Laboratories that separate viruses, membranes and proteins need to spin twelve small samples at once in a floor ultracentrifuge. They need a fixed-angle rotor for the maker's own 2 mL tubes, with a bench stand for loading. It is a premium product; safety and life count before cost. About 300 are needed a year.

The chamber is evacuated, but samples must stay at one atmosphere. Users wash the rotor with detergent and wipe it with 70% ethanol. It runs at 0 to 40 °C.

Fixed interfaces:
- Tube: Ø8 x 51 mm, round-ended. Its closure is Ø9.8 with a 118° conical underside and stands 8.5 mm above that cone.
- Spindle: needs a Ø22 bore, narrowing to Ø21 and 23 mm deep. Two hard lugs, Ø3.2 on a 14.5 mm circle, stand 5 mm off its floor. The rotor sits by its weight.
- Speed reader: looks up at 11 dark and 11 bright sectors between Ø27 and Ø36. They must not touch a flat bench.

| Target | Limit |
|---|---|
| Top speed, set by the drive | 80,000 rpm |
| Field at the tube's end | at least 380,000 x g |
| Clearing factor k | at most 25 |
| Sample density | up to 1.2 g/mL |
| Tube play on diameter | 0.05 to 0.2 mm |
| Closed rotor, in the chamber | Ø150 x 140 mm |
| Closed rotor, without tubes | at most 2.5 kg |
| Air seal | 1 bar |
| Drive torque | up to 2 N·m |
| Closing torque | at most 3 N·m; survives 5 N·m |
| Unbalance, tubes matched to 0.1 g | at most 10 g·mm |
| Proof spin | 110% of top speed |
| Life | 5,000 full-speed runs |
| Stand | rotor upright on a 10° slope; at most 170 mm wide |

## Design

**1. What 80,000 rpm asks of the rotor**

The angular speed is 8,378 rad/s, so each millimetre of radius gives 7,155 x g. A field of 380,000 x g needs the tube's end beyond 53.1 mm.

The liquid loads the rotor as well. With samples from 32.6 to 53.9 mm, the pressure is ½ x 1,200 x 8,378² x (0.0539² - 0.0326²) = 78 MPa. No thin tube holds that, so the rotor must support the whole tube, round end included.

**2. Tube angle: 18°**

I put the cavity mouths on a 33 mm radius. Twelve Ø10 counterbores then keep about 6.5 mm of metal between their chamfered mouths, with room to fasten a lid in the middle. The centre of the round end lies 54.5 mm down the cavity. That leaves the angle:

- At 15° the tube ends at 51.2 mm and sees 366,000 x g, which is too little.
- At 35° it ends at 68.3 mm. The clearing factor rises to 25.3, and stress, which follows radius squared, is 61% higher than at 18°.
- At 25° it ends at 60.1 mm, with 430,000 x g. But the body round such tubes takes the rotor to about 2.7 kg, 0.2 kg over its limit, and the stress at the round ends to an estimated 720 MPa.
- At 18° it ends at 33 + 54.5 x sin 18° + 4.05 = 53.9 mm, with 386,000 x g. The factor is 39.58 x ln(53.9/32.6) = 19.9.

**3. Titanium, shaped to follow the tubes**

A solid disc of the rotor's Ø117.7 has a central stress of 0.412 x density x (speed x radius)². For titanium grade 5 that is about 444 MPa, and for 7075 aluminium about 281 MPa. Liquid pressure adds roughly its own 78 MPa at a cavity wall in either metal. Titanium then stands at 63% of its 830 MPa yield, and aluminium at 78% of 460 MPa before any stress concentration. The proof spin adds 21% to both, which takes aluminium to 94% and leaves it almost nothing for the cavities' round ends. High-strength steel could be strong enough, but the body's 522 cm³ would weigh 4.1 kg.

The outside is a cone at 16.5°, nearly parallel to the cavities. Below the chamfered mouths, the thinnest wall outside a cavity is 4.6 mm, at the round end, which also has 5 mm of metal under it. A plain cylinder of the same diameter would add 139 cm³, or 0.62 kg, and take the rotor to 3.05 kg, well over its mass limit. An 8 mm radius rounds the lower shoulder. The underside is hollowed only 2 mm and blended at 16 mm, because the rim bends there.

**4. Cavities that carry the tube**

The bore is Ø8.1, with a spherical end. The closure sits in a Ø10 counterbore 10.5 mm deep, its cone about 0.01 mm above a matching 118° shoulder. At speed it settles onto the shoulder instead of crushing the tube. Its top stays about 1 mm below the rotor's top face.

**5. A long hub for the drive**

The hub ends 95 mm below the top face, so the socket's floor is at 72 mm and the pin holes reach up to 66 mm. With a hub 20 mm shorter, the holes would lie level with the cavities' round ends, where stress is highest.

The lugs are separate pins of hardened 420 stainless. Titanium lugs would gall on the spindle's teeth and would have to be milled at the bottom of a Ø21 bore. If one pin takes all 2 N·m, it sees 2/0.00725 = 276 N. With its own centrifugal load, bending reaches about 360 MPa, far below the strength of steel at 50 HRC.

The sectors sit on a 0.3 mm foil disc in a 1 mm recess round the socket. The foil stays 0.7 mm clear of a flat bench, and the recess wall backs it at speed. Eleven pulses a turn give 14.7 kHz.

**6. One nut closes and seals**

A lid screwed on at the rim would need its thread outside the seal. Only about 4.5 mm of flat land lies between the mouths and the edge, and a 2 mm O-ring groove with its two walls takes it up. I therefore use a loose cover and one central nut on an M24 x 1 post.

Two O-rings of 1.5 mm cord sit in grooves 1.15 mm deep, one under the cover's rim and one in the nut's face. Stretched about 3%, they are squeezed 22%. Metal then meets metal and fixes the squeeze. The nut is blind, so no third leak path exists. One bar lifts the cover with 0.1 x π x 40² = 500 N, which the nut must hold; whether the rim stays tight is to be tested.

The cover's boss hangs 0.3 mm clear of the dish, measured vertically, so the nut's force goes to the rim. Cover and nut are 7075-T6: light, and free of the galling of titanium on titanium. As a flat disc the cover would see 356 MPa at its bore, and 431 MPa at the proof spin, close to its 460 MPa yield. The boss thickens it there; how far that lowers the stress must be worked out before release.

The short post gives 5.6 mm of full thread. At pitch 1 that is over five turns of thread; at pitch 3 it would be under two. The nut comes off in about eight turns.

**7. A stand that touches only the hub**

An acetal peg guides the socket with 0.15 mm of play, and its 40° cone catches it from about 9 mm off centre. A Ø44 shoulder carries the hub's rim, so pins and foil touch nothing. The Ø149 aluminium base reaches nearly 16 mm beyond the rotor all round, so a wall meets the stand first.

**8. Making 300 a year**

Dies and moulds would not pay back, so every piece we make is cut from stock.

- **Body:** turned from forged, ultrasonically tested billet. Hollow and dish are milled, and cavities are drilled and reamed on five axes. Our shop has no ball cutter for so deep a bore, so the round ends are spark-sunk. Electropolishing removes 0.02 mm a side and the sparked skin with it; tube play allows for this. The outside is painted and the body balanced.
- **Cover:** turned from rolled plate, grooved on the mill, anodised, balanced. Cone, bore and rim are cut in one chucking.
- **Nut:** turned, threaded, grooved, cross-drilled, anodised, balanced. The thread ends in a relief.
- **Pins:** turned, hardened, ground 0.022 mm oversize, passivated.
- **Foil disc:** engraved and cut cold so that it stays flat, then printed.
- **Stand:** base laser-cut from plate, rim turned, powder coated; peg turned from rod and tapped.
- **Bought:** O-rings 78 x 1.5 and 31 x 1.5 in NBR, and an M6 x 25 countersunk screw.

**9. Putting it together**

1. Screw the peg to the base from below.
2. Press both pins into the body, up to their collars.
3. Degrease the recess and stick in the foil disc.
4. Set the body on the stand and load tubes in opposite pairs.
5. Grease the O-rings and stretch them into cover and nut.
6. Lay on the cover and tighten the nut.

**10. Check against the brief**

| Target | Verdict |
|---|---|
| Top speed | To be tested; estimate 579 MPa in the cavities against 830 MPa yield |
| Field at 80,000 rpm | Met: 386,000 x g, at least 380,000 needed |
| Clearing factor | Met: 19.9, at most 25 allowed |
| Sample density | 78 MPa at 1.2 g/mL; the cavities' strength is to be tested |
| Tube play | Met: 0.10 mm, 0.14 after polishing, within 0.05 to 0.2 |
| Chamber | Met: Ø117.7 x 126 mm, inside Ø150 x 140 |
| Mass | Met: about 2.43 kg against 2.5 (body 2.31, cover 0.08, nut 0.03, the rest under 0.01) |
| Air seal | To be tested |
| Drive torque | Met in the pins, at about 360 MPa if one takes it all; their holes in the body are to be tested at speed |
| Closing torque | To be tested; estimate 2.4 N·m. Survival at 5 N·m also to be tested |
| Unbalance | One pair of tubes: to be tested; estimate 8.3 g·mm (tubes 4.3, cover 2 if it doesn't slip, nut 2). Twelve tubes: missed at worst, with about 21 g·mm if the six heavier ones lie side by side. The tubes alone make 17 of it, and two neighbouring pairs already give 1.93 x 4.3 + 4 = 12 g·mm. The rotor itself has no cure for this yet. Before release we must ask the buyer whether every load above one pair can be matched to 0.03 g: 3.86 x 43 x 0.03 + 4 = 9.0 g·mm, with the 4 for cover and nut still to be measured |
| Proof spin | To be tested |
| Life | To be tested |
| Reader's sectors | Met: 11 pairs, 0.7 mm clear of a bench |
| Slope | Met: centre of mass about 60 mm above a rim of 20.6 mm radius, so it tips near 19°, well past 10° |
| Stand width | Met: 149 mm, under 170 |
| Cleaning, and 0 to 40 °C | To be tested, above all on the foil's print and adhesive |

Trade-offs I accept, the first only if a stress analysis bears it out before release, and not yet the cover's centring:

- **Margin in the cavities.** With tubes at 25°, local yield would begin near 80,000 x √(830/720) = 86,000 rpm, below the proof speed of 88,000 rpm, and the proof spin would set the cavities. At 18° I estimate 720 x (53.9/60.1)² = 579 MPa at their round ends, so yield begins near 96,000 rpm, above the proof speed. A stress analysis of the body has to confirm it. Each rotor still needs the proof spin, a log of its runs and a stated life.
- **Sparked ends.** One cavity of the first body must be sectioned to prove that the skin is gone.
- **Cover centring.** At speed the cover's bore grows by up to 0.06 mm in radius, more than the post does. Only friction, under the nut and on the land, then holds it central. If it slips, the cover alone makes up to 80 x (0.025 + 0.06) = 6.8 g·mm, and one pair's total reaches 13, over the limit of 10. This stays open: either a sum of the friction shows that it holds, or the cover needs a register that stays close at speed.
- **Short thread.** At an estimated 5 kN it sees about 25 MPa of shear if half the thread cylinder carries.
- **Cover handling.** Lifted by one edge, it cocks on the post; it needs two hands.

design.py (build123d, millimetres) builds the pieces and their assembly, and ends with product, the parts list, where each made piece names the folder of its shop programs. Its other words: bodies: what moves as one, the first standing still; joins: how the copies of a body hold; joints: a tree, each at 0 in the pose drawn; after: joints that move first; holds_by: the pair that keeps a setting, or hand, or load; lifts_off: kept on by its weight, or free to be pulled out; stops: copies that meet at the end of a range; order: each copy with the way it comes from, and how far; show: about six seconds of the product at work; comes_out: pulls right out; prop: only held or worked on; part_of: the larger machine; yearly: how many are made in a year; spec: the ratings, loads, sizes and flows of such a product.

FILE: design.py
"""Fixed-angle ultracentrifuge rotor, 12 x 2 mL, closed and resting on its bench stand."""
from math import cos, radians, sin, tan

from build123d import *


EDGE = 0.4

# Body; its z = 0 is the land that the cover seals on
LAND_D, LAND_EDGE = 87, 0.6
CONE_ANGLE, BODY_H, SHOULDER_R = 16.5, 61, 8
DISH_D, DISH_DEPTH, DISH_ANGLE, DISH_BLEND = 61, 4, 20, 5
POST_H, POST_BLEND = 12, 2
THREAD_D, PITCH, THREAD_LEAD = 24, 1, 0.7  # M24 x 1, right hand
THREAD_PLAY = 0.06  # the post's thread is cut this much small and the nut's this much large, for anodising and grease
RELIEF_D, RELIEF_W = 22.4, 2
HOLLOW_D, HOLLOW_EDGE, HUB_D = 94, 2, 42
HOLLOW_DEPTH, HOLLOW_ANGLE, HOLLOW_BLEND = 2, 75, 16  # shallow and well blended, as the rim bends here at speed
HUB_END = -95  # a long hub keeps the pin holes below the highly stressed core

# Cavities for the maker's own 8 x 51 tube; depths run along the cavity from the land
PLACES, TUBE_ANGLE, MOUTH_R, R_MAX = 12, 18, 33, 53.9
BORE_D, CAP_BORE_D, CAP_BORE_DEPTH, SEAT_ANGLE, MOUTH_EDGE = 8.1, 10, 10.5, 118, 0.25
BALL_DEPTH = (R_MAX - BORE_D / 2 - MOUTH_R) / sin(radians(TUBE_ANGLE))  # to the centre of the round end

# Socket and drive pins for the maker's own spindle; depths run from the hub's end
SOCKET_MOUTH_D, SOCKET_D, SOCKET_END_D, SOCKET_BLEND, CENTRE_D = 25.5, 22, 21, 1, 4.5
LEAD_DEPTH, STEP_DEPTH, STEP_H, SOCKET_DEPTH, CENTRE_ANGLE = 4, 15, 1, 23, 120
SOCKET_FLOOR = HUB_END + SOCKET_DEPTH
PIN_D, PIN_CIRCLE, PIN_COLLAR_D, PIN_NOSE = 3.2, 14.5, 4.4, 1.3
PIN_SUNK, PIN_PROUD, PIN_COLLAR_H, PIN_TIGHT = 5, 5, 0.6, 0.022  # hardened, ground and pressed in up to the collar
PIN_HOLE_DEPTH, PIN_SINK_D = 6, 3.8  # reamed; it opens by 0.007 at speed

# Overspeed disc: its sectors are the scale that the centrifuge reads the speed by
DISC_D, DISC_BORE, SECTORS = 36.5, 26.5, 11
DISC_T, DISC_PLAY, DISC_RECESS = 0.3, 0.1, 1  # bright self-adhesive foil, sunk out of harm's way
SECTOR_DEPTH = 0.08  # the dark sectors are engraved under their black print

# Cover; z = 0 lies on the land, and a lip hangs over the land's edge
COVER_D, COVER_T, COVER_EDGE, COVER_BORE, LIP_H = 92.5, 4, 1, 24.5, 1.2
LIP_BORE, RECESS_BLEND = 88.5, 1
BOSS_H, BOSS_LEAD = 3.5, 1.5  # the boss hangs in the dish and strengthens the bore
CLEAR_D, CLEAR_H, CLEAR_ANGLE = 77.5, 0.3, 25  # cone and underside are clear of the body, so that the nut clamps the rim on the land
REGISTER_D, REGISTER_H = COVER_BORE - 0.05, COVER_T - 0.3  # the post's plain foot centres the cover

# O-rings, stretched 3% over the inner walls of round-cornered face grooves, which they span when squeezed 22%
CORD, GROOVE_W, NUT_GROOVE_D = 1.5, 2, 32
COVER_GROOVE_D, GROOVE_DEPTH, COVER_RING_D, NUT_RING_D = 80, 1.15, 78, 31

# Locking nut; z = 0 lies on the cover
SKIRT_D, SKIRT_H, NECK_D, NECK_H, NECK_BLEND = 40.5, 2, 26.5, 15.5, 0.3
GRIP_D, NUT_H, NUT_EDGE, CUP_D = 28.5, 27, 0.6, 21.5
BAR_HOLE_D, BAR_HOLE_Z, NUT_TURNED = 6.8, 20.3, 22
CUP_DEPTH, NUT_BORE_DEPTH, NUT_RELIEF_D, NUT_RELIEF_W = 11.5, 11.5, 24.4, 2.5

# Stand: the peg's cone finds the socket, and its shoulder carries the hub's rim, clear of pins and disc
STAND_D, STAND_T, STAND_CHAMFER, STAND_BLEND, LAND_Z = 149, 10, 2, 1, 116.5
PEG_FOOT_D, PEG_PLAY, PEG_GUIDE_H, PEG_ANGLE, PEG_TIP_D, PEG_BLEND = 44, 0.15, 11.5, 40, 7, 1
PEG_FOOT_H = LAND_Z + HUB_END - STAND_T
SCREW_D, SCREW_L, SCREW_HEAD_D, SCREW_HOLE_D, SCREW_SUNK = 6, 25, 13.44, 6.6, 0.5  # ISO 10642 M6
SCREW_PITCH, SCREW_KEY, PEG_THREAD_DEPTH, PEG_DRILL_DEPTH = 1, 4, 18, 21

# Capped tube, sold separately; one balanced pair is loaded, and the caps lie below the land
TUBE_D, TUBE_L = 8, 51
CROWN_D, CROWN_H, STEM_D, STEM_H = 9.8, 5.5, 6, 3
PULLER_D, PULLER_DEPTH = 3, 5  # M3 in the stem, for the removal tool


def slope(angle):
    return tan(radians(angle))


def face_groove(d):
    """An O-ring's groove in the face z = 0, from the inside outward."""
    return [(d / 2, 0), (d / 2, GROOVE_DEPTH, CORD / 2), (d / 2 + GROOVE_W, GROOVE_DEPTH, CORD / 2), (d / 2 + GROOVE_W, 0)]


def on_dish(depth):
    return DISH_D / 2 - depth / slope(DISH_ANGLE), -depth


# Turned outlines: each corner is (radius, z) or (radius, z, blend radius)
POST = [(THREAD_D / 2 - THREAD_LEAD, POST_H), (THREAD_D / 2, POST_H - THREAD_LEAD)]
RELIEF = [(THREAD_D / 2, REGISTER_H + RELIEF_W), (RELIEF_D / 2, REGISTER_H + RELIEF_W), (RELIEF_D / 2, REGISTER_H)]
REGISTER = [(REGISTER_D / 2 - EDGE, REGISTER_H), (REGISTER_D / 2, REGISTER_H - EDGE)]
DISH = [(REGISTER_D / 2, -DISH_DEPTH, POST_BLEND), (*on_dish(DISH_DEPTH), DISH_BLEND), on_dish(0)]
FLANK = [(LAND_D / 2, 0, LAND_EDGE), (LAND_D / 2 + BODY_H * slope(CONE_ANGLE), -BODY_H, SHOULDER_R)]
HOLLOW = [(HOLLOW_D / 2, -BODY_H, HOLLOW_EDGE), (HOLLOW_D / 2 - HOLLOW_DEPTH * slope(HOLLOW_ANGLE), HOLLOW_DEPTH - BODY_H, HOLLOW_BLEND),
          (HUB_D / 2, HOLLOW_DEPTH - BODY_H, HOLLOW_BLEND)]
HUB = [(HUB_D / 2, HUB_END + EDGE), (HUB_D / 2 - EDGE, HUB_END)]
SOCKET = [((DISC_D + DISC_PLAY) / 2, HUB_END), ((DISC_D + DISC_PLAY) / 2, HUB_END + DISC_RECESS), (SOCKET_MOUTH_D / 2, HUB_END + DISC_RECESS),
          (SOCKET_D / 2, HUB_END + LEAD_DEPTH), (SOCKET_D / 2, HUB_END + STEP_DEPTH),
          (SOCKET_END_D / 2, HUB_END + STEP_DEPTH + STEP_H), (SOCKET_END_D / 2, SOCKET_FLOOR, SOCKET_BLEND)]
CENTRE = [(CENTRE_D / 2, SOCKET_FLOOR), (0, SOCKET_FLOOR + CENTRE_D / 2 / slope(CENTRE_ANGLE / 2))]

COVER_HOLE = [(COVER_BORE / 2 + EDGE, COVER_T), (COVER_BORE / 2, COVER_T - EDGE),
              (COVER_BORE / 2, BOSS_LEAD - BOSS_H), (COVER_BORE / 2 + BOSS_LEAD, -BOSS_H)]
COVER_CONE = [(on_dish(depth + CLEAR_H)[0], -depth) for depth in (BOSS_H, LIP_H)]
CLEARANCE = [(COVER_CONE[1][0] + (LIP_H + CLEAR_H) / slope(CLEAR_ANGLE), CLEAR_H, RECESS_BLEND), (CLEAR_D / 2 - 2 * CLEAR_H, CLEAR_H), (CLEAR_D / 2, 0)]
LIP = [(LIP_BORE / 2, 0, RECESS_BLEND), (LIP_BORE / 2, -LIP_H)]
COVER_RIM = [(COVER_D / 2, -LIP_H, EDGE), (COVER_D / 2, COVER_T, COVER_EDGE)]

NUT_THREAD = [(0, NUT_BORE_DEPTH), (NUT_RELIEF_D / 2, NUT_BORE_DEPTH), (NUT_RELIEF_D / 2, NUT_BORE_DEPTH - NUT_RELIEF_W),
              (THREAD_D / 2, NUT_BORE_DEPTH - NUT_RELIEF_W), (THREAD_D / 2, THREAD_LEAD), (THREAD_D / 2 + THREAD_LEAD, 0)]
SKIRT = [(SKIRT_D / 2, 0, EDGE), (SKIRT_D / 2, SKIRT_H), (NECK_D / 2, NECK_H, NECK_BLEND)]
GRIP = [(GRIP_D / 2, NECK_H, EDGE), (GRIP_D / 2, NUT_H, NUT_EDGE)]
CUP = [(CUP_D / 2, NUT_H, NUT_EDGE), (CUP_D / 2, NUT_H - CUP_DEPTH, EDGE), (0, NUT_H - CUP_DEPTH)]

STAND_RIM = [(STAND_D / 2, 0, STAND_BLEND), (STAND_D / 2, STAND_T - STAND_CHAMFER, STAND_BLEND), (STAND_D / 2 - STAND_CHAMFER, STAND_T, STAND_BLEND)]
PEG_R, PEG_CONE_Z = (SOCKET_D - PEG_PLAY) / 2, PEG_FOOT_H + PEG_GUIDE_H
PEG_H = PEG_CONE_Z + (PEG_R - PEG_TIP_D / 2) / slope(PEG_ANGLE)
PEG = [(PEG_TIP_D / 2, PEG_H, PEG_BLEND), (PEG_R, PEG_CONE_Z, PEG_BLEND), (PEG_R, PEG_FOOT_H, PEG_BLEND), (PEG_FOOT_D / 2, PEG_FOOT_H, EDGE)]
PEG_FOOT = [(PEG_FOOT_D / 2, EDGE), (PEG_FOOT_D / 2 - EDGE, 0)]
PIN_R = (PIN_D + PIN_TIGHT) / 2
PIN_TIP = [(PIN_D / 2, -PIN_PROUD, PIN_NOSE), (PIN_D / 2, -PIN_COLLAR_H), (PIN_COLLAR_D / 2, -PIN_COLLAR_H)]
PIN_SHANK = [(PIN_COLLAR_D / 2, 0), (PIN_R, 0), (PIN_R, PIN_SUNK - EDGE), (PIN_R - EDGE / 3, PIN_SUNK)]


def section(outline):
    """Sketches a turned outline in the xz plane and blends its corners."""
    with BuildSketch(Plane.XZ, mode=Mode.PRIVATE) as sketch:
        Polygon(*[corner[:2] for corner in outline], align=None)
        for r, z, blend in (corner for corner in outline if len(corner) == 3):
            fillet(sketch.vertices().sort_by_distance((r, z))[0], blend)
    return sketch.sketch


def cavity_place(k, depth=0):
    """A place on the axis of cavity k, with z pointing out of its mouth."""
    return Rot(Z=360 / PLACES * k) * Pos(MOUTH_R) * Rot(Y=-TUBE_ANGLE) * Pos(Z=-depth)


def make_body():
    seat = CAP_BORE_DEPTH + (CAP_BORE_D - BORE_D) / 2 / slope(SEAT_ANGLE / 2)
    with BuildPart() as cavity:
        revolve(section([(0, CAP_BORE_D / 2), (CAP_BORE_D / 2, CAP_BORE_D / 2), (CAP_BORE_D / 2, -CAP_BORE_DEPTH),
                         (BORE_D / 2, -seat), (BORE_D / 2, -BALL_DEPTH), (0, -BALL_DEPTH)]))
        with Locations((0, 0, -BALL_DEPTH)):
            Sphere(BORE_D / 2)
    with BuildPart() as body:
        revolve(section([(0, POST_H), *POST, *RELIEF, *REGISTER, *DISH, *FLANK, *HOLLOW, *HUB, *SOCKET, *CENTRE]))
        with Locations(*[cavity_place(k) for k in range(PLACES)]):
            add(cavity.part, mode=Mode.SUBTRACT)
        chamfer(body.edges(Select.NEW).filter_by(GeomType.CIRCLE, reverse=True).filter_by(GeomType.LINE, reverse=True), MOUTH_EDGE)
        with Locations(Location((0, 0, SOCKET_FLOOR), (180, 0, 0))), PolarLocations(PIN_CIRCLE / 2, 2):
            CounterSinkHole(PIN_D / 2, PIN_SINK_D / 2, PIN_HOLE_DEPTH, 90)
    return body.part


def make_drive_pin():
    with BuildPart() as pin:
        revolve(section([(0, -PIN_PROUD), *PIN_TIP, *PIN_SHANK, (0, PIN_SUNK)]))
    return pin.part


def make_overspeed_disc():
    half = 90 / SECTORS
    with BuildPart() as disc:
        with BuildSketch():
            Circle(DISC_D / 2)
            Circle(DISC_BORE / 2, mode=Mode.SUBTRACT)
        extrude(amount=DISC_T)
        with BuildSketch(Plane.XY.offset(DISC_T)), PolarLocations(0, SECTORS):
            Polygon((1, slope(half)), (1, -slope(half)), (DISC_D, -DISC_D * slope(half)), (DISC_D, DISC_D * slope(half)), align=None)
        extrude(amount=-SECTOR_DEPTH, mode=Mode.SUBTRACT)
    return disc.part


def make_cover():
    with BuildPart() as cover:
        revolve(section([*COVER_HOLE, *COVER_CONE, *CLEARANCE, *face_groove(COVER_GROOVE_D), *LIP, *COVER_RIM]))
    return cover.part


def make_nut():
    with BuildPart() as nut:
        revolve(section([*NUT_THREAD, *face_groove(NUT_GROOVE_D), *SKIRT, *GRIP, *CUP]))
        with Locations(Plane.XZ.shift_origin((0, 0, BAR_HOLE_Z))):
            Hole(BAR_HOLE_D / 2)
    return nut.part


def make_stand_base():
    with BuildPart() as base:
        revolve(section([(0, 0), *STAND_RIM, (0, STAND_T)]))
        with Locations(Rot(X=180)):
            CounterSinkHole(SCREW_HOLE_D / 2, SCREW_HEAD_D / 2 + SCREW_SUNK, counter_sink_angle=90)
    return base.part


def make_stand_peg():
    with BuildPart() as peg:
        revolve(section([(0, PEG_H), *PEG, *PEG_FOOT, (0, 0)]))
        with Locations(Rot(X=180)):
            Hole(SCREW_D / 2, PEG_THREAD_DEPTH)
            Hole((SCREW_D - SCREW_PITCH) / 2, PEG_DRILL_DEPTH)
    return peg.part


def make_stand_screw():
    with BuildPart() as screw:
        revolve(section([(0, 0), (SCREW_HEAD_D / 2, 0), (SCREW_D / 2, (SCREW_D - SCREW_HEAD_D) / 2), (SCREW_D / 2, -SCREW_L), (0, -SCREW_L)]))
        with BuildSketch():
            RegularPolygon(SCREW_KEY / 2, 6, major_radius=False)
        extrude(amount=-SCREW_KEY / 2, mode=Mode.SUBTRACT)
    return screw.part


def make_o_ring(bore):
    """As stretched into its groove."""
    with BuildPart() as ring:
        Torus((bore + CORD) / 2, CORD / 2)
    return ring.part


def make_tube():
    """Its origin is the centre of the round end."""
    crown = BALL_DEPTH - CAP_BORE_DEPTH
    with BuildPart() as tube:
        Sphere(TUBE_D / 2)
        Cylinder(TUBE_D / 2, TUBE_L - TUBE_D / 2, align=(Align.CENTER, Align.CENTER, Align.MIN))
        revolve(section([(0, crown - CROWN_D / 2 / slope(SEAT_ANGLE / 2)), (CROWN_D / 2, crown), (CROWN_D / 2, crown + CROWN_H), (0, crown + CROWN_H)]))
        with BuildSketch(Plane.XY.offset(crown + CROWN_H)):
            RegularPolygon(STEM_D / 2, 6)
        extrude(amount=STEM_H)
        with Locations((0, 0, crown + CROWN_H + STEM_H)):
            Hole(PULLER_D / 2, PULLER_DEPTH)
    return tube.part


NUT_Z = LAND_Z + COVER_T
RING_Z = GROOVE_DEPTH / 2
TUBE_SEAT = BALL_DEPTH + (BORE_D - TUBE_D) / 2

if __name__ == "__main__":
    pin, tube = make_drive_pin(), make_tube()
    assembly = Compound(children=[
        Location((0, 0, 0)) * make_stand_base(),  # Stand base-1
        Location((0, 0, STAND_T)) * make_stand_peg(),  # Stand peg-1
        Location((0, 0, SCREW_SUNK), (180, 0, 0)) * make_stand_screw(),  # Stand screw-1
        Location((0, 0, LAND_Z)) * make_body(),  # Rotor body-1
        *[Location((side * PIN_CIRCLE / 2, 0, LAND_Z + SOCKET_FLOOR)) * pin for side in (1, -1)],  # Drive pin
        Location((0, 0, LAND_Z + HUB_END + DISC_RECESS), (180, 0, 0)) * make_overspeed_disc(),  # Overspeed disc-1
        *[Location((0, 0, LAND_Z)) * cavity_place(k, TUBE_SEAT) * tube for k in (0, PLACES // 2)],  # Tube
        Location((0, 0, LAND_Z)) * make_cover(),  # Cover-1
        Location((0, 0, LAND_Z + RING_Z)) * make_o_ring(COVER_GROOVE_D),  # Cover O-ring-1
        Location((0, 0, NUT_Z), (0, 0, NUT_TURNED)) * make_nut(),  # Locking nut-1
        Location((0, 0, NUT_Z + RING_Z)) * make_o_ring(NUT_GROOVE_D),  # Nut O-ring-1
    ])

UP, DOWN = [0, 0, 1], [0, 0, -1]
NUT_OFF = 360 * (POST_H - COVER_T) / PITCH
COVER_OFF, TUBE_OUT, ROTOR_OFF = POST_H + BOSS_H + 1, 60, SOCKET_DEPTH + 1
RPM = 80000
NUT_GRIP, COVER_GRIP = [GRIP_D / 2, 0, NUT_Z + BAR_HOLE_Z], [COVER_D / 2, 0, LAND_Z + COVER_T / 2]
TUBE_GRIP = list((Pos(Z=LAND_Z) * cavity_place(0, CAP_BORE_DEPTH - CROWN_H - STEM_H / 2)).position)
NUT_DRAG = [["Locking nut-1", "Rotor body-1"], ["Nut O-ring-1", "Cover-1"], "squeeze of the cover's O-ring"]
TUBE_WAY = [[-side * sin(radians(TUBE_ANGLE)), 0, cos(radians(TUBE_ANGLE))] for side in (1, -1)]

product = {
    "name": "Fixed-angle ultracentrifuge rotor, 12 x 2 mL, with stand",
    "yearly": 300,
    "part_of": "ultracentrifuge",
    "pieces": {
        # Flank, hollow and hub are painted; land, dish, post, cavities and socket are masked and stay bare
        "Rotor body": {"folder": "rotor_body", "material": "titanium grade 5", "finish": "black paint", "inside": "titanium",
                       "threads": [{"male": True, "d": THREAD_D, "pitch": PITCH, "from": [0, 0, POST_H], "to": [0, 0, REGISTER_H + RELIEF_W]}]},
        "Drive pin": {"folder": "drive_pin", "material": "stainless steel 420", "finish": "stainless steel"},
        "Overspeed disc": {"folder": "overspeed_disc", "material": "aluminium 5052-H32", "finish": "aluminium"},
        "Cover": {"folder": "cover", "material": "aluminium 7075-T6", "finish": "#14286e anodised aluminium"},
        "Locking nut": {"folder": "locking_nut", "material": "aluminium 7075-T6", "finish": "#0f4c9a anodised aluminium",
                        "threads": [{"male": False, "d": THREAD_D, "pitch": PITCH, "from": [0, 0, 0], "to": [0, 0, NUT_BORE_DEPTH - NUT_RELIEF_W]}]},
        "Stand base": {"folder": "stand_base", "material": "aluminium 6061-T6", "finish": "black paint"},
        "Stand peg": {"folder": "stand_peg", "material": "acetal (POM)", "finish": "black plastic"},
        "Stand screw": {"bought": f"ISO10642 M{SCREW_D}x{SCREW_L}", "finish": "stainless steel"},
        "Cover O-ring": {"bought": f"ORING {COVER_RING_D}x{CORD}", "material": "rubber NBR", "finish": "black rubber"},
        "Nut O-ring": {"bought": f"ORING {NUT_RING_D}x{CORD}", "material": "rubber NBR", "finish": "black rubber"},
        "Tube": {"bought": "thin-wall ultracentrifuge tube 8 x 51, capped, with 1.3 mL", "material": "PP medical", "finish": "white plastic", "grams": 3.5, "prop": True},
    },
    "bodies": {
        "stand": ["Stand base-1", "Stand peg-1", "Stand screw-1"],
        "rotor": ["Rotor body-1", "Drive pin-1", "Drive pin-2", "Overspeed disc-1"],
        "cover": ["Cover-1", "Cover O-ring-1"],
        "nut": ["Locking nut-1", "Nut O-ring-1"],
        "tube 1": ["Tube-1"],
        "tube 2": ["Tube-2"],
    },
    "joins": [["Drive pin-1", "Rotor body-1", "press"], ["Drive pin-2", "Rotor body-1", "press"], ["Overspeed disc-1", "Rotor body-1", "glue"],
              # The rings grip the inner walls of their grooves by their stretch
              ["Cover O-ring-1", "Cover-1", "press"], ["Nut O-ring-1", "Locking nut-1", "press"]],
    "joints": [
        # The stand's peg only lets a hand turn the rotor; it runs on the centrifuge's spindle, driven by its pins
        {"name": "rotor", "type": "turn-slide", "on": "stand", "moves": "rotor", "at": [0, 0, LAND_Z + SOCKET_FLOOR], "axis": UP,
         "range": {"slide": [0, ROTOR_OFF]}, "comes_out": True},
        # The nut is held by friction in its thread and on the cover, under the preload of both rings and the cover
        {"name": "nut", "type": "screw", "on": "rotor", "moves": "nut", "at": [0, 0, NUT_Z], "axis": UP, "pitch": PITCH, "range": [0, NUT_OFF],
         "comes_out": True, "holds_by": ["Nut O-ring-1", "Cover-1"]},
        {"name": "cover", "type": "slide", "on": "rotor", "moves": "cover", "at": [0, 0, LAND_Z], "axis": UP, "range": [0, COVER_OFF],
         "comes_out": True, "holds_by": "hand", "after": {"nut": NUT_OFF}},
        *[{"name": f"tube {n}", "type": "slide", "on": "rotor", "moves": f"tube {n}", "at": [side * MOUTH_R, 0, LAND_Z], "axis": way, "range": [0, TUBE_OUT],
           "comes_out": True, "lifts_off": True, "after": {"nut": NUT_OFF, "cover": COVER_OFF}} for n, side, way in zip((1, 2), (1, -1), TUBE_WAY)],
    ],
    "stops": [{"joint": "nut", "at": 0, "between": ["Locking nut-1", "Cover-1"]},
              {"joint": "cover", "at": 0, "between": ["Cover-1", "Rotor body-1"]},
              {"joint": "rotor.slide", "at": 0, "between": ["Rotor body-1", "Stand peg-1"]},
              *[{"joint": f"tube {n}", "at": 0, "between": [f"Tube-{n}", "Rotor body-1"]} for n in (1, 2)]],
    "order": [
        {"put": ["Stand base-1"]},
        {"put": ["Stand peg-1"], "from": UP, "travel": 10},
        {"put": ["Stand screw-1"], "from": DOWN, "travel": 30},
        {"group": "rotor", "steps": [{"put": ["Rotor body-1"]},
                                     {"put": ["Drive pin-1", "Drive pin-2"], "from": DOWN, "travel": 50},
                                     {"put": ["Overspeed disc-1"], "from": DOWN, "travel": 10}]},
        {"put": ["@rotor"], "from": UP, "travel": 30},
        *[{"put": [f"Tube-{n}"], "from": way, "travel": TUBE_OUT} for n, way in zip((1, 2), TUBE_WAY)],
        {"group": "cover", "steps": [{"put": ["Cover-1"]}, {"put": ["Cover O-ring-1"], "from": DOWN, "travel": 10}]},
        {"put": ["@cover"], "from": UP, "travel": 20},
        {"group": "nut", "steps": [{"put": ["Locking nut-1"]}, {"put": ["Nut O-ring-1"], "from": DOWN, "travel": 10}]},
        {"put": ["@nut"], "from": UP, "travel": 15},
    ],
    "show": [{"move": {"nut": NUT_OFF}, "seconds": 1.3}, {"move": {"cover": POST_H - COVER_T - 1}, "seconds": 0.5}, {"move": {"cover": 0}, "seconds": 0.5},
             {"move": {"nut": 0}, "seconds": 1.3}, {"move": {"rotor.slide": ROTOR_OFF}, "seconds": 0.6}, {"move": {"rotor.slide": 0}, "seconds": 0.6},
             {"move": {"rotor.turn": 1440}, "seconds": 1.8}],
    "spec": {
        "size": [STAND_D, STAND_D, NUT_Z + NUT_H],
        "grams": 3000,
        "rpm": RPM, "rcf": round(1.118e-6 * R_MAX * RPM ** 2), "range_c": [0, 40],
        "bar": 1,  # the air under the cover, against the chamber's vacuum
        "wetted": ["Tube-1", "Tube-2"], "meets": ["water", "ethanol"],
        "loads": [{"joint": "nut", "newton_metres": 5}],
        # Forces from grease, suction and back pressure are estimates
        "acts": [
            {"act": "rotor lid open", "joint": "nut", "from": 0, "to": NUT_OFF, "grip": "Locking nut-1", "at": NUT_GRIP, "hold": "Rotor body-1", "by": NUT_DRAG,
             "curve": [[0, 2200], [15, 1100], [130, 450], [250, 20], [NUT_OFF, 10]], "source": "worked"},
            {"act": "lift the cover off", "joint": "cover", "from": 0, "to": COVER_OFF, "grip": "Cover-1", "at": COVER_GRIP, "hold": "Rotor body-1", "by": ["grease"],
             "curve": [[0, 1.2], [1, 0.85], [COVER_OFF, 0.85]], "source": "worked"},
            # The removal tool, an accessory, screws into the closure's stem, which fingers can't reach
            {"act": "tube from hole", "joint": "tube 1", "from": 0, "to": TUBE_OUT, "grip": "Tube-1", "at": TUBE_GRIP, "hold": "Rotor body-1", "by": ["suction"],
             "curve": [[0, 2], [5, 0.3], [TUBE_L, 0.05], [TUBE_OUT, 0.03]], "source": "worked"},
            {"act": "tube into hole", "joint": "tube 1", "from": TUBE_OUT, "to": 0, "grip": "Tube-1", "at": TUBE_GRIP, "hold": "Rotor body-1", "by": ["back pressure"],
             "curve": [[TUBE_OUT, -0.03], [TUBE_L, 0.05], [1, 0.2], [0, 1]], "source": "worked"},
            {"act": "lay the cover on", "joint": "cover", "from": COVER_OFF, "to": 0, "grip": "Cover-1", "at": COVER_GRIP, "hold": "Rotor body-1", "by": [],
             "curve": [[COVER_OFF, -0.85], [0.35, -0.85], [0, 0]], "source": "worked"},
            {"act": "rotor lid close", "joint": "nut", "from": NUT_OFF, "to": 0, "grip": "Locking nut-1", "at": NUT_GRIP, "hold": "Rotor body-1", "by": NUT_DRAG,
             "curve": [[NUT_OFF, 10], [250, 20], [130, 500], [15, 1300], [0, 2400]], "source": "worked"},
            {"act": "lift", "joint": "rotor.slide", "from": 0, "to": ROTOR_OFF, "grip": "Locking nut-1", "at": NUT_GRIP, "hold": "Stand base-1", "by": [],
             "curve": [[0, 23.9], [ROTOR_OFF, 23.9]], "source": "worked"},
            {"act": "turn the rotor on its seat", "joint": "rotor.turn", "from": 0, "to": 360, "grip": "Locking nut-1", "at": NUT_GRIP, "hold": "Stand base-1",
             "by": [["Rotor body-1", "Stand peg-1"]], "curve": [[0, 117], [10, 90], [360, 90]], "source": "worked"},
        ],
    },
}
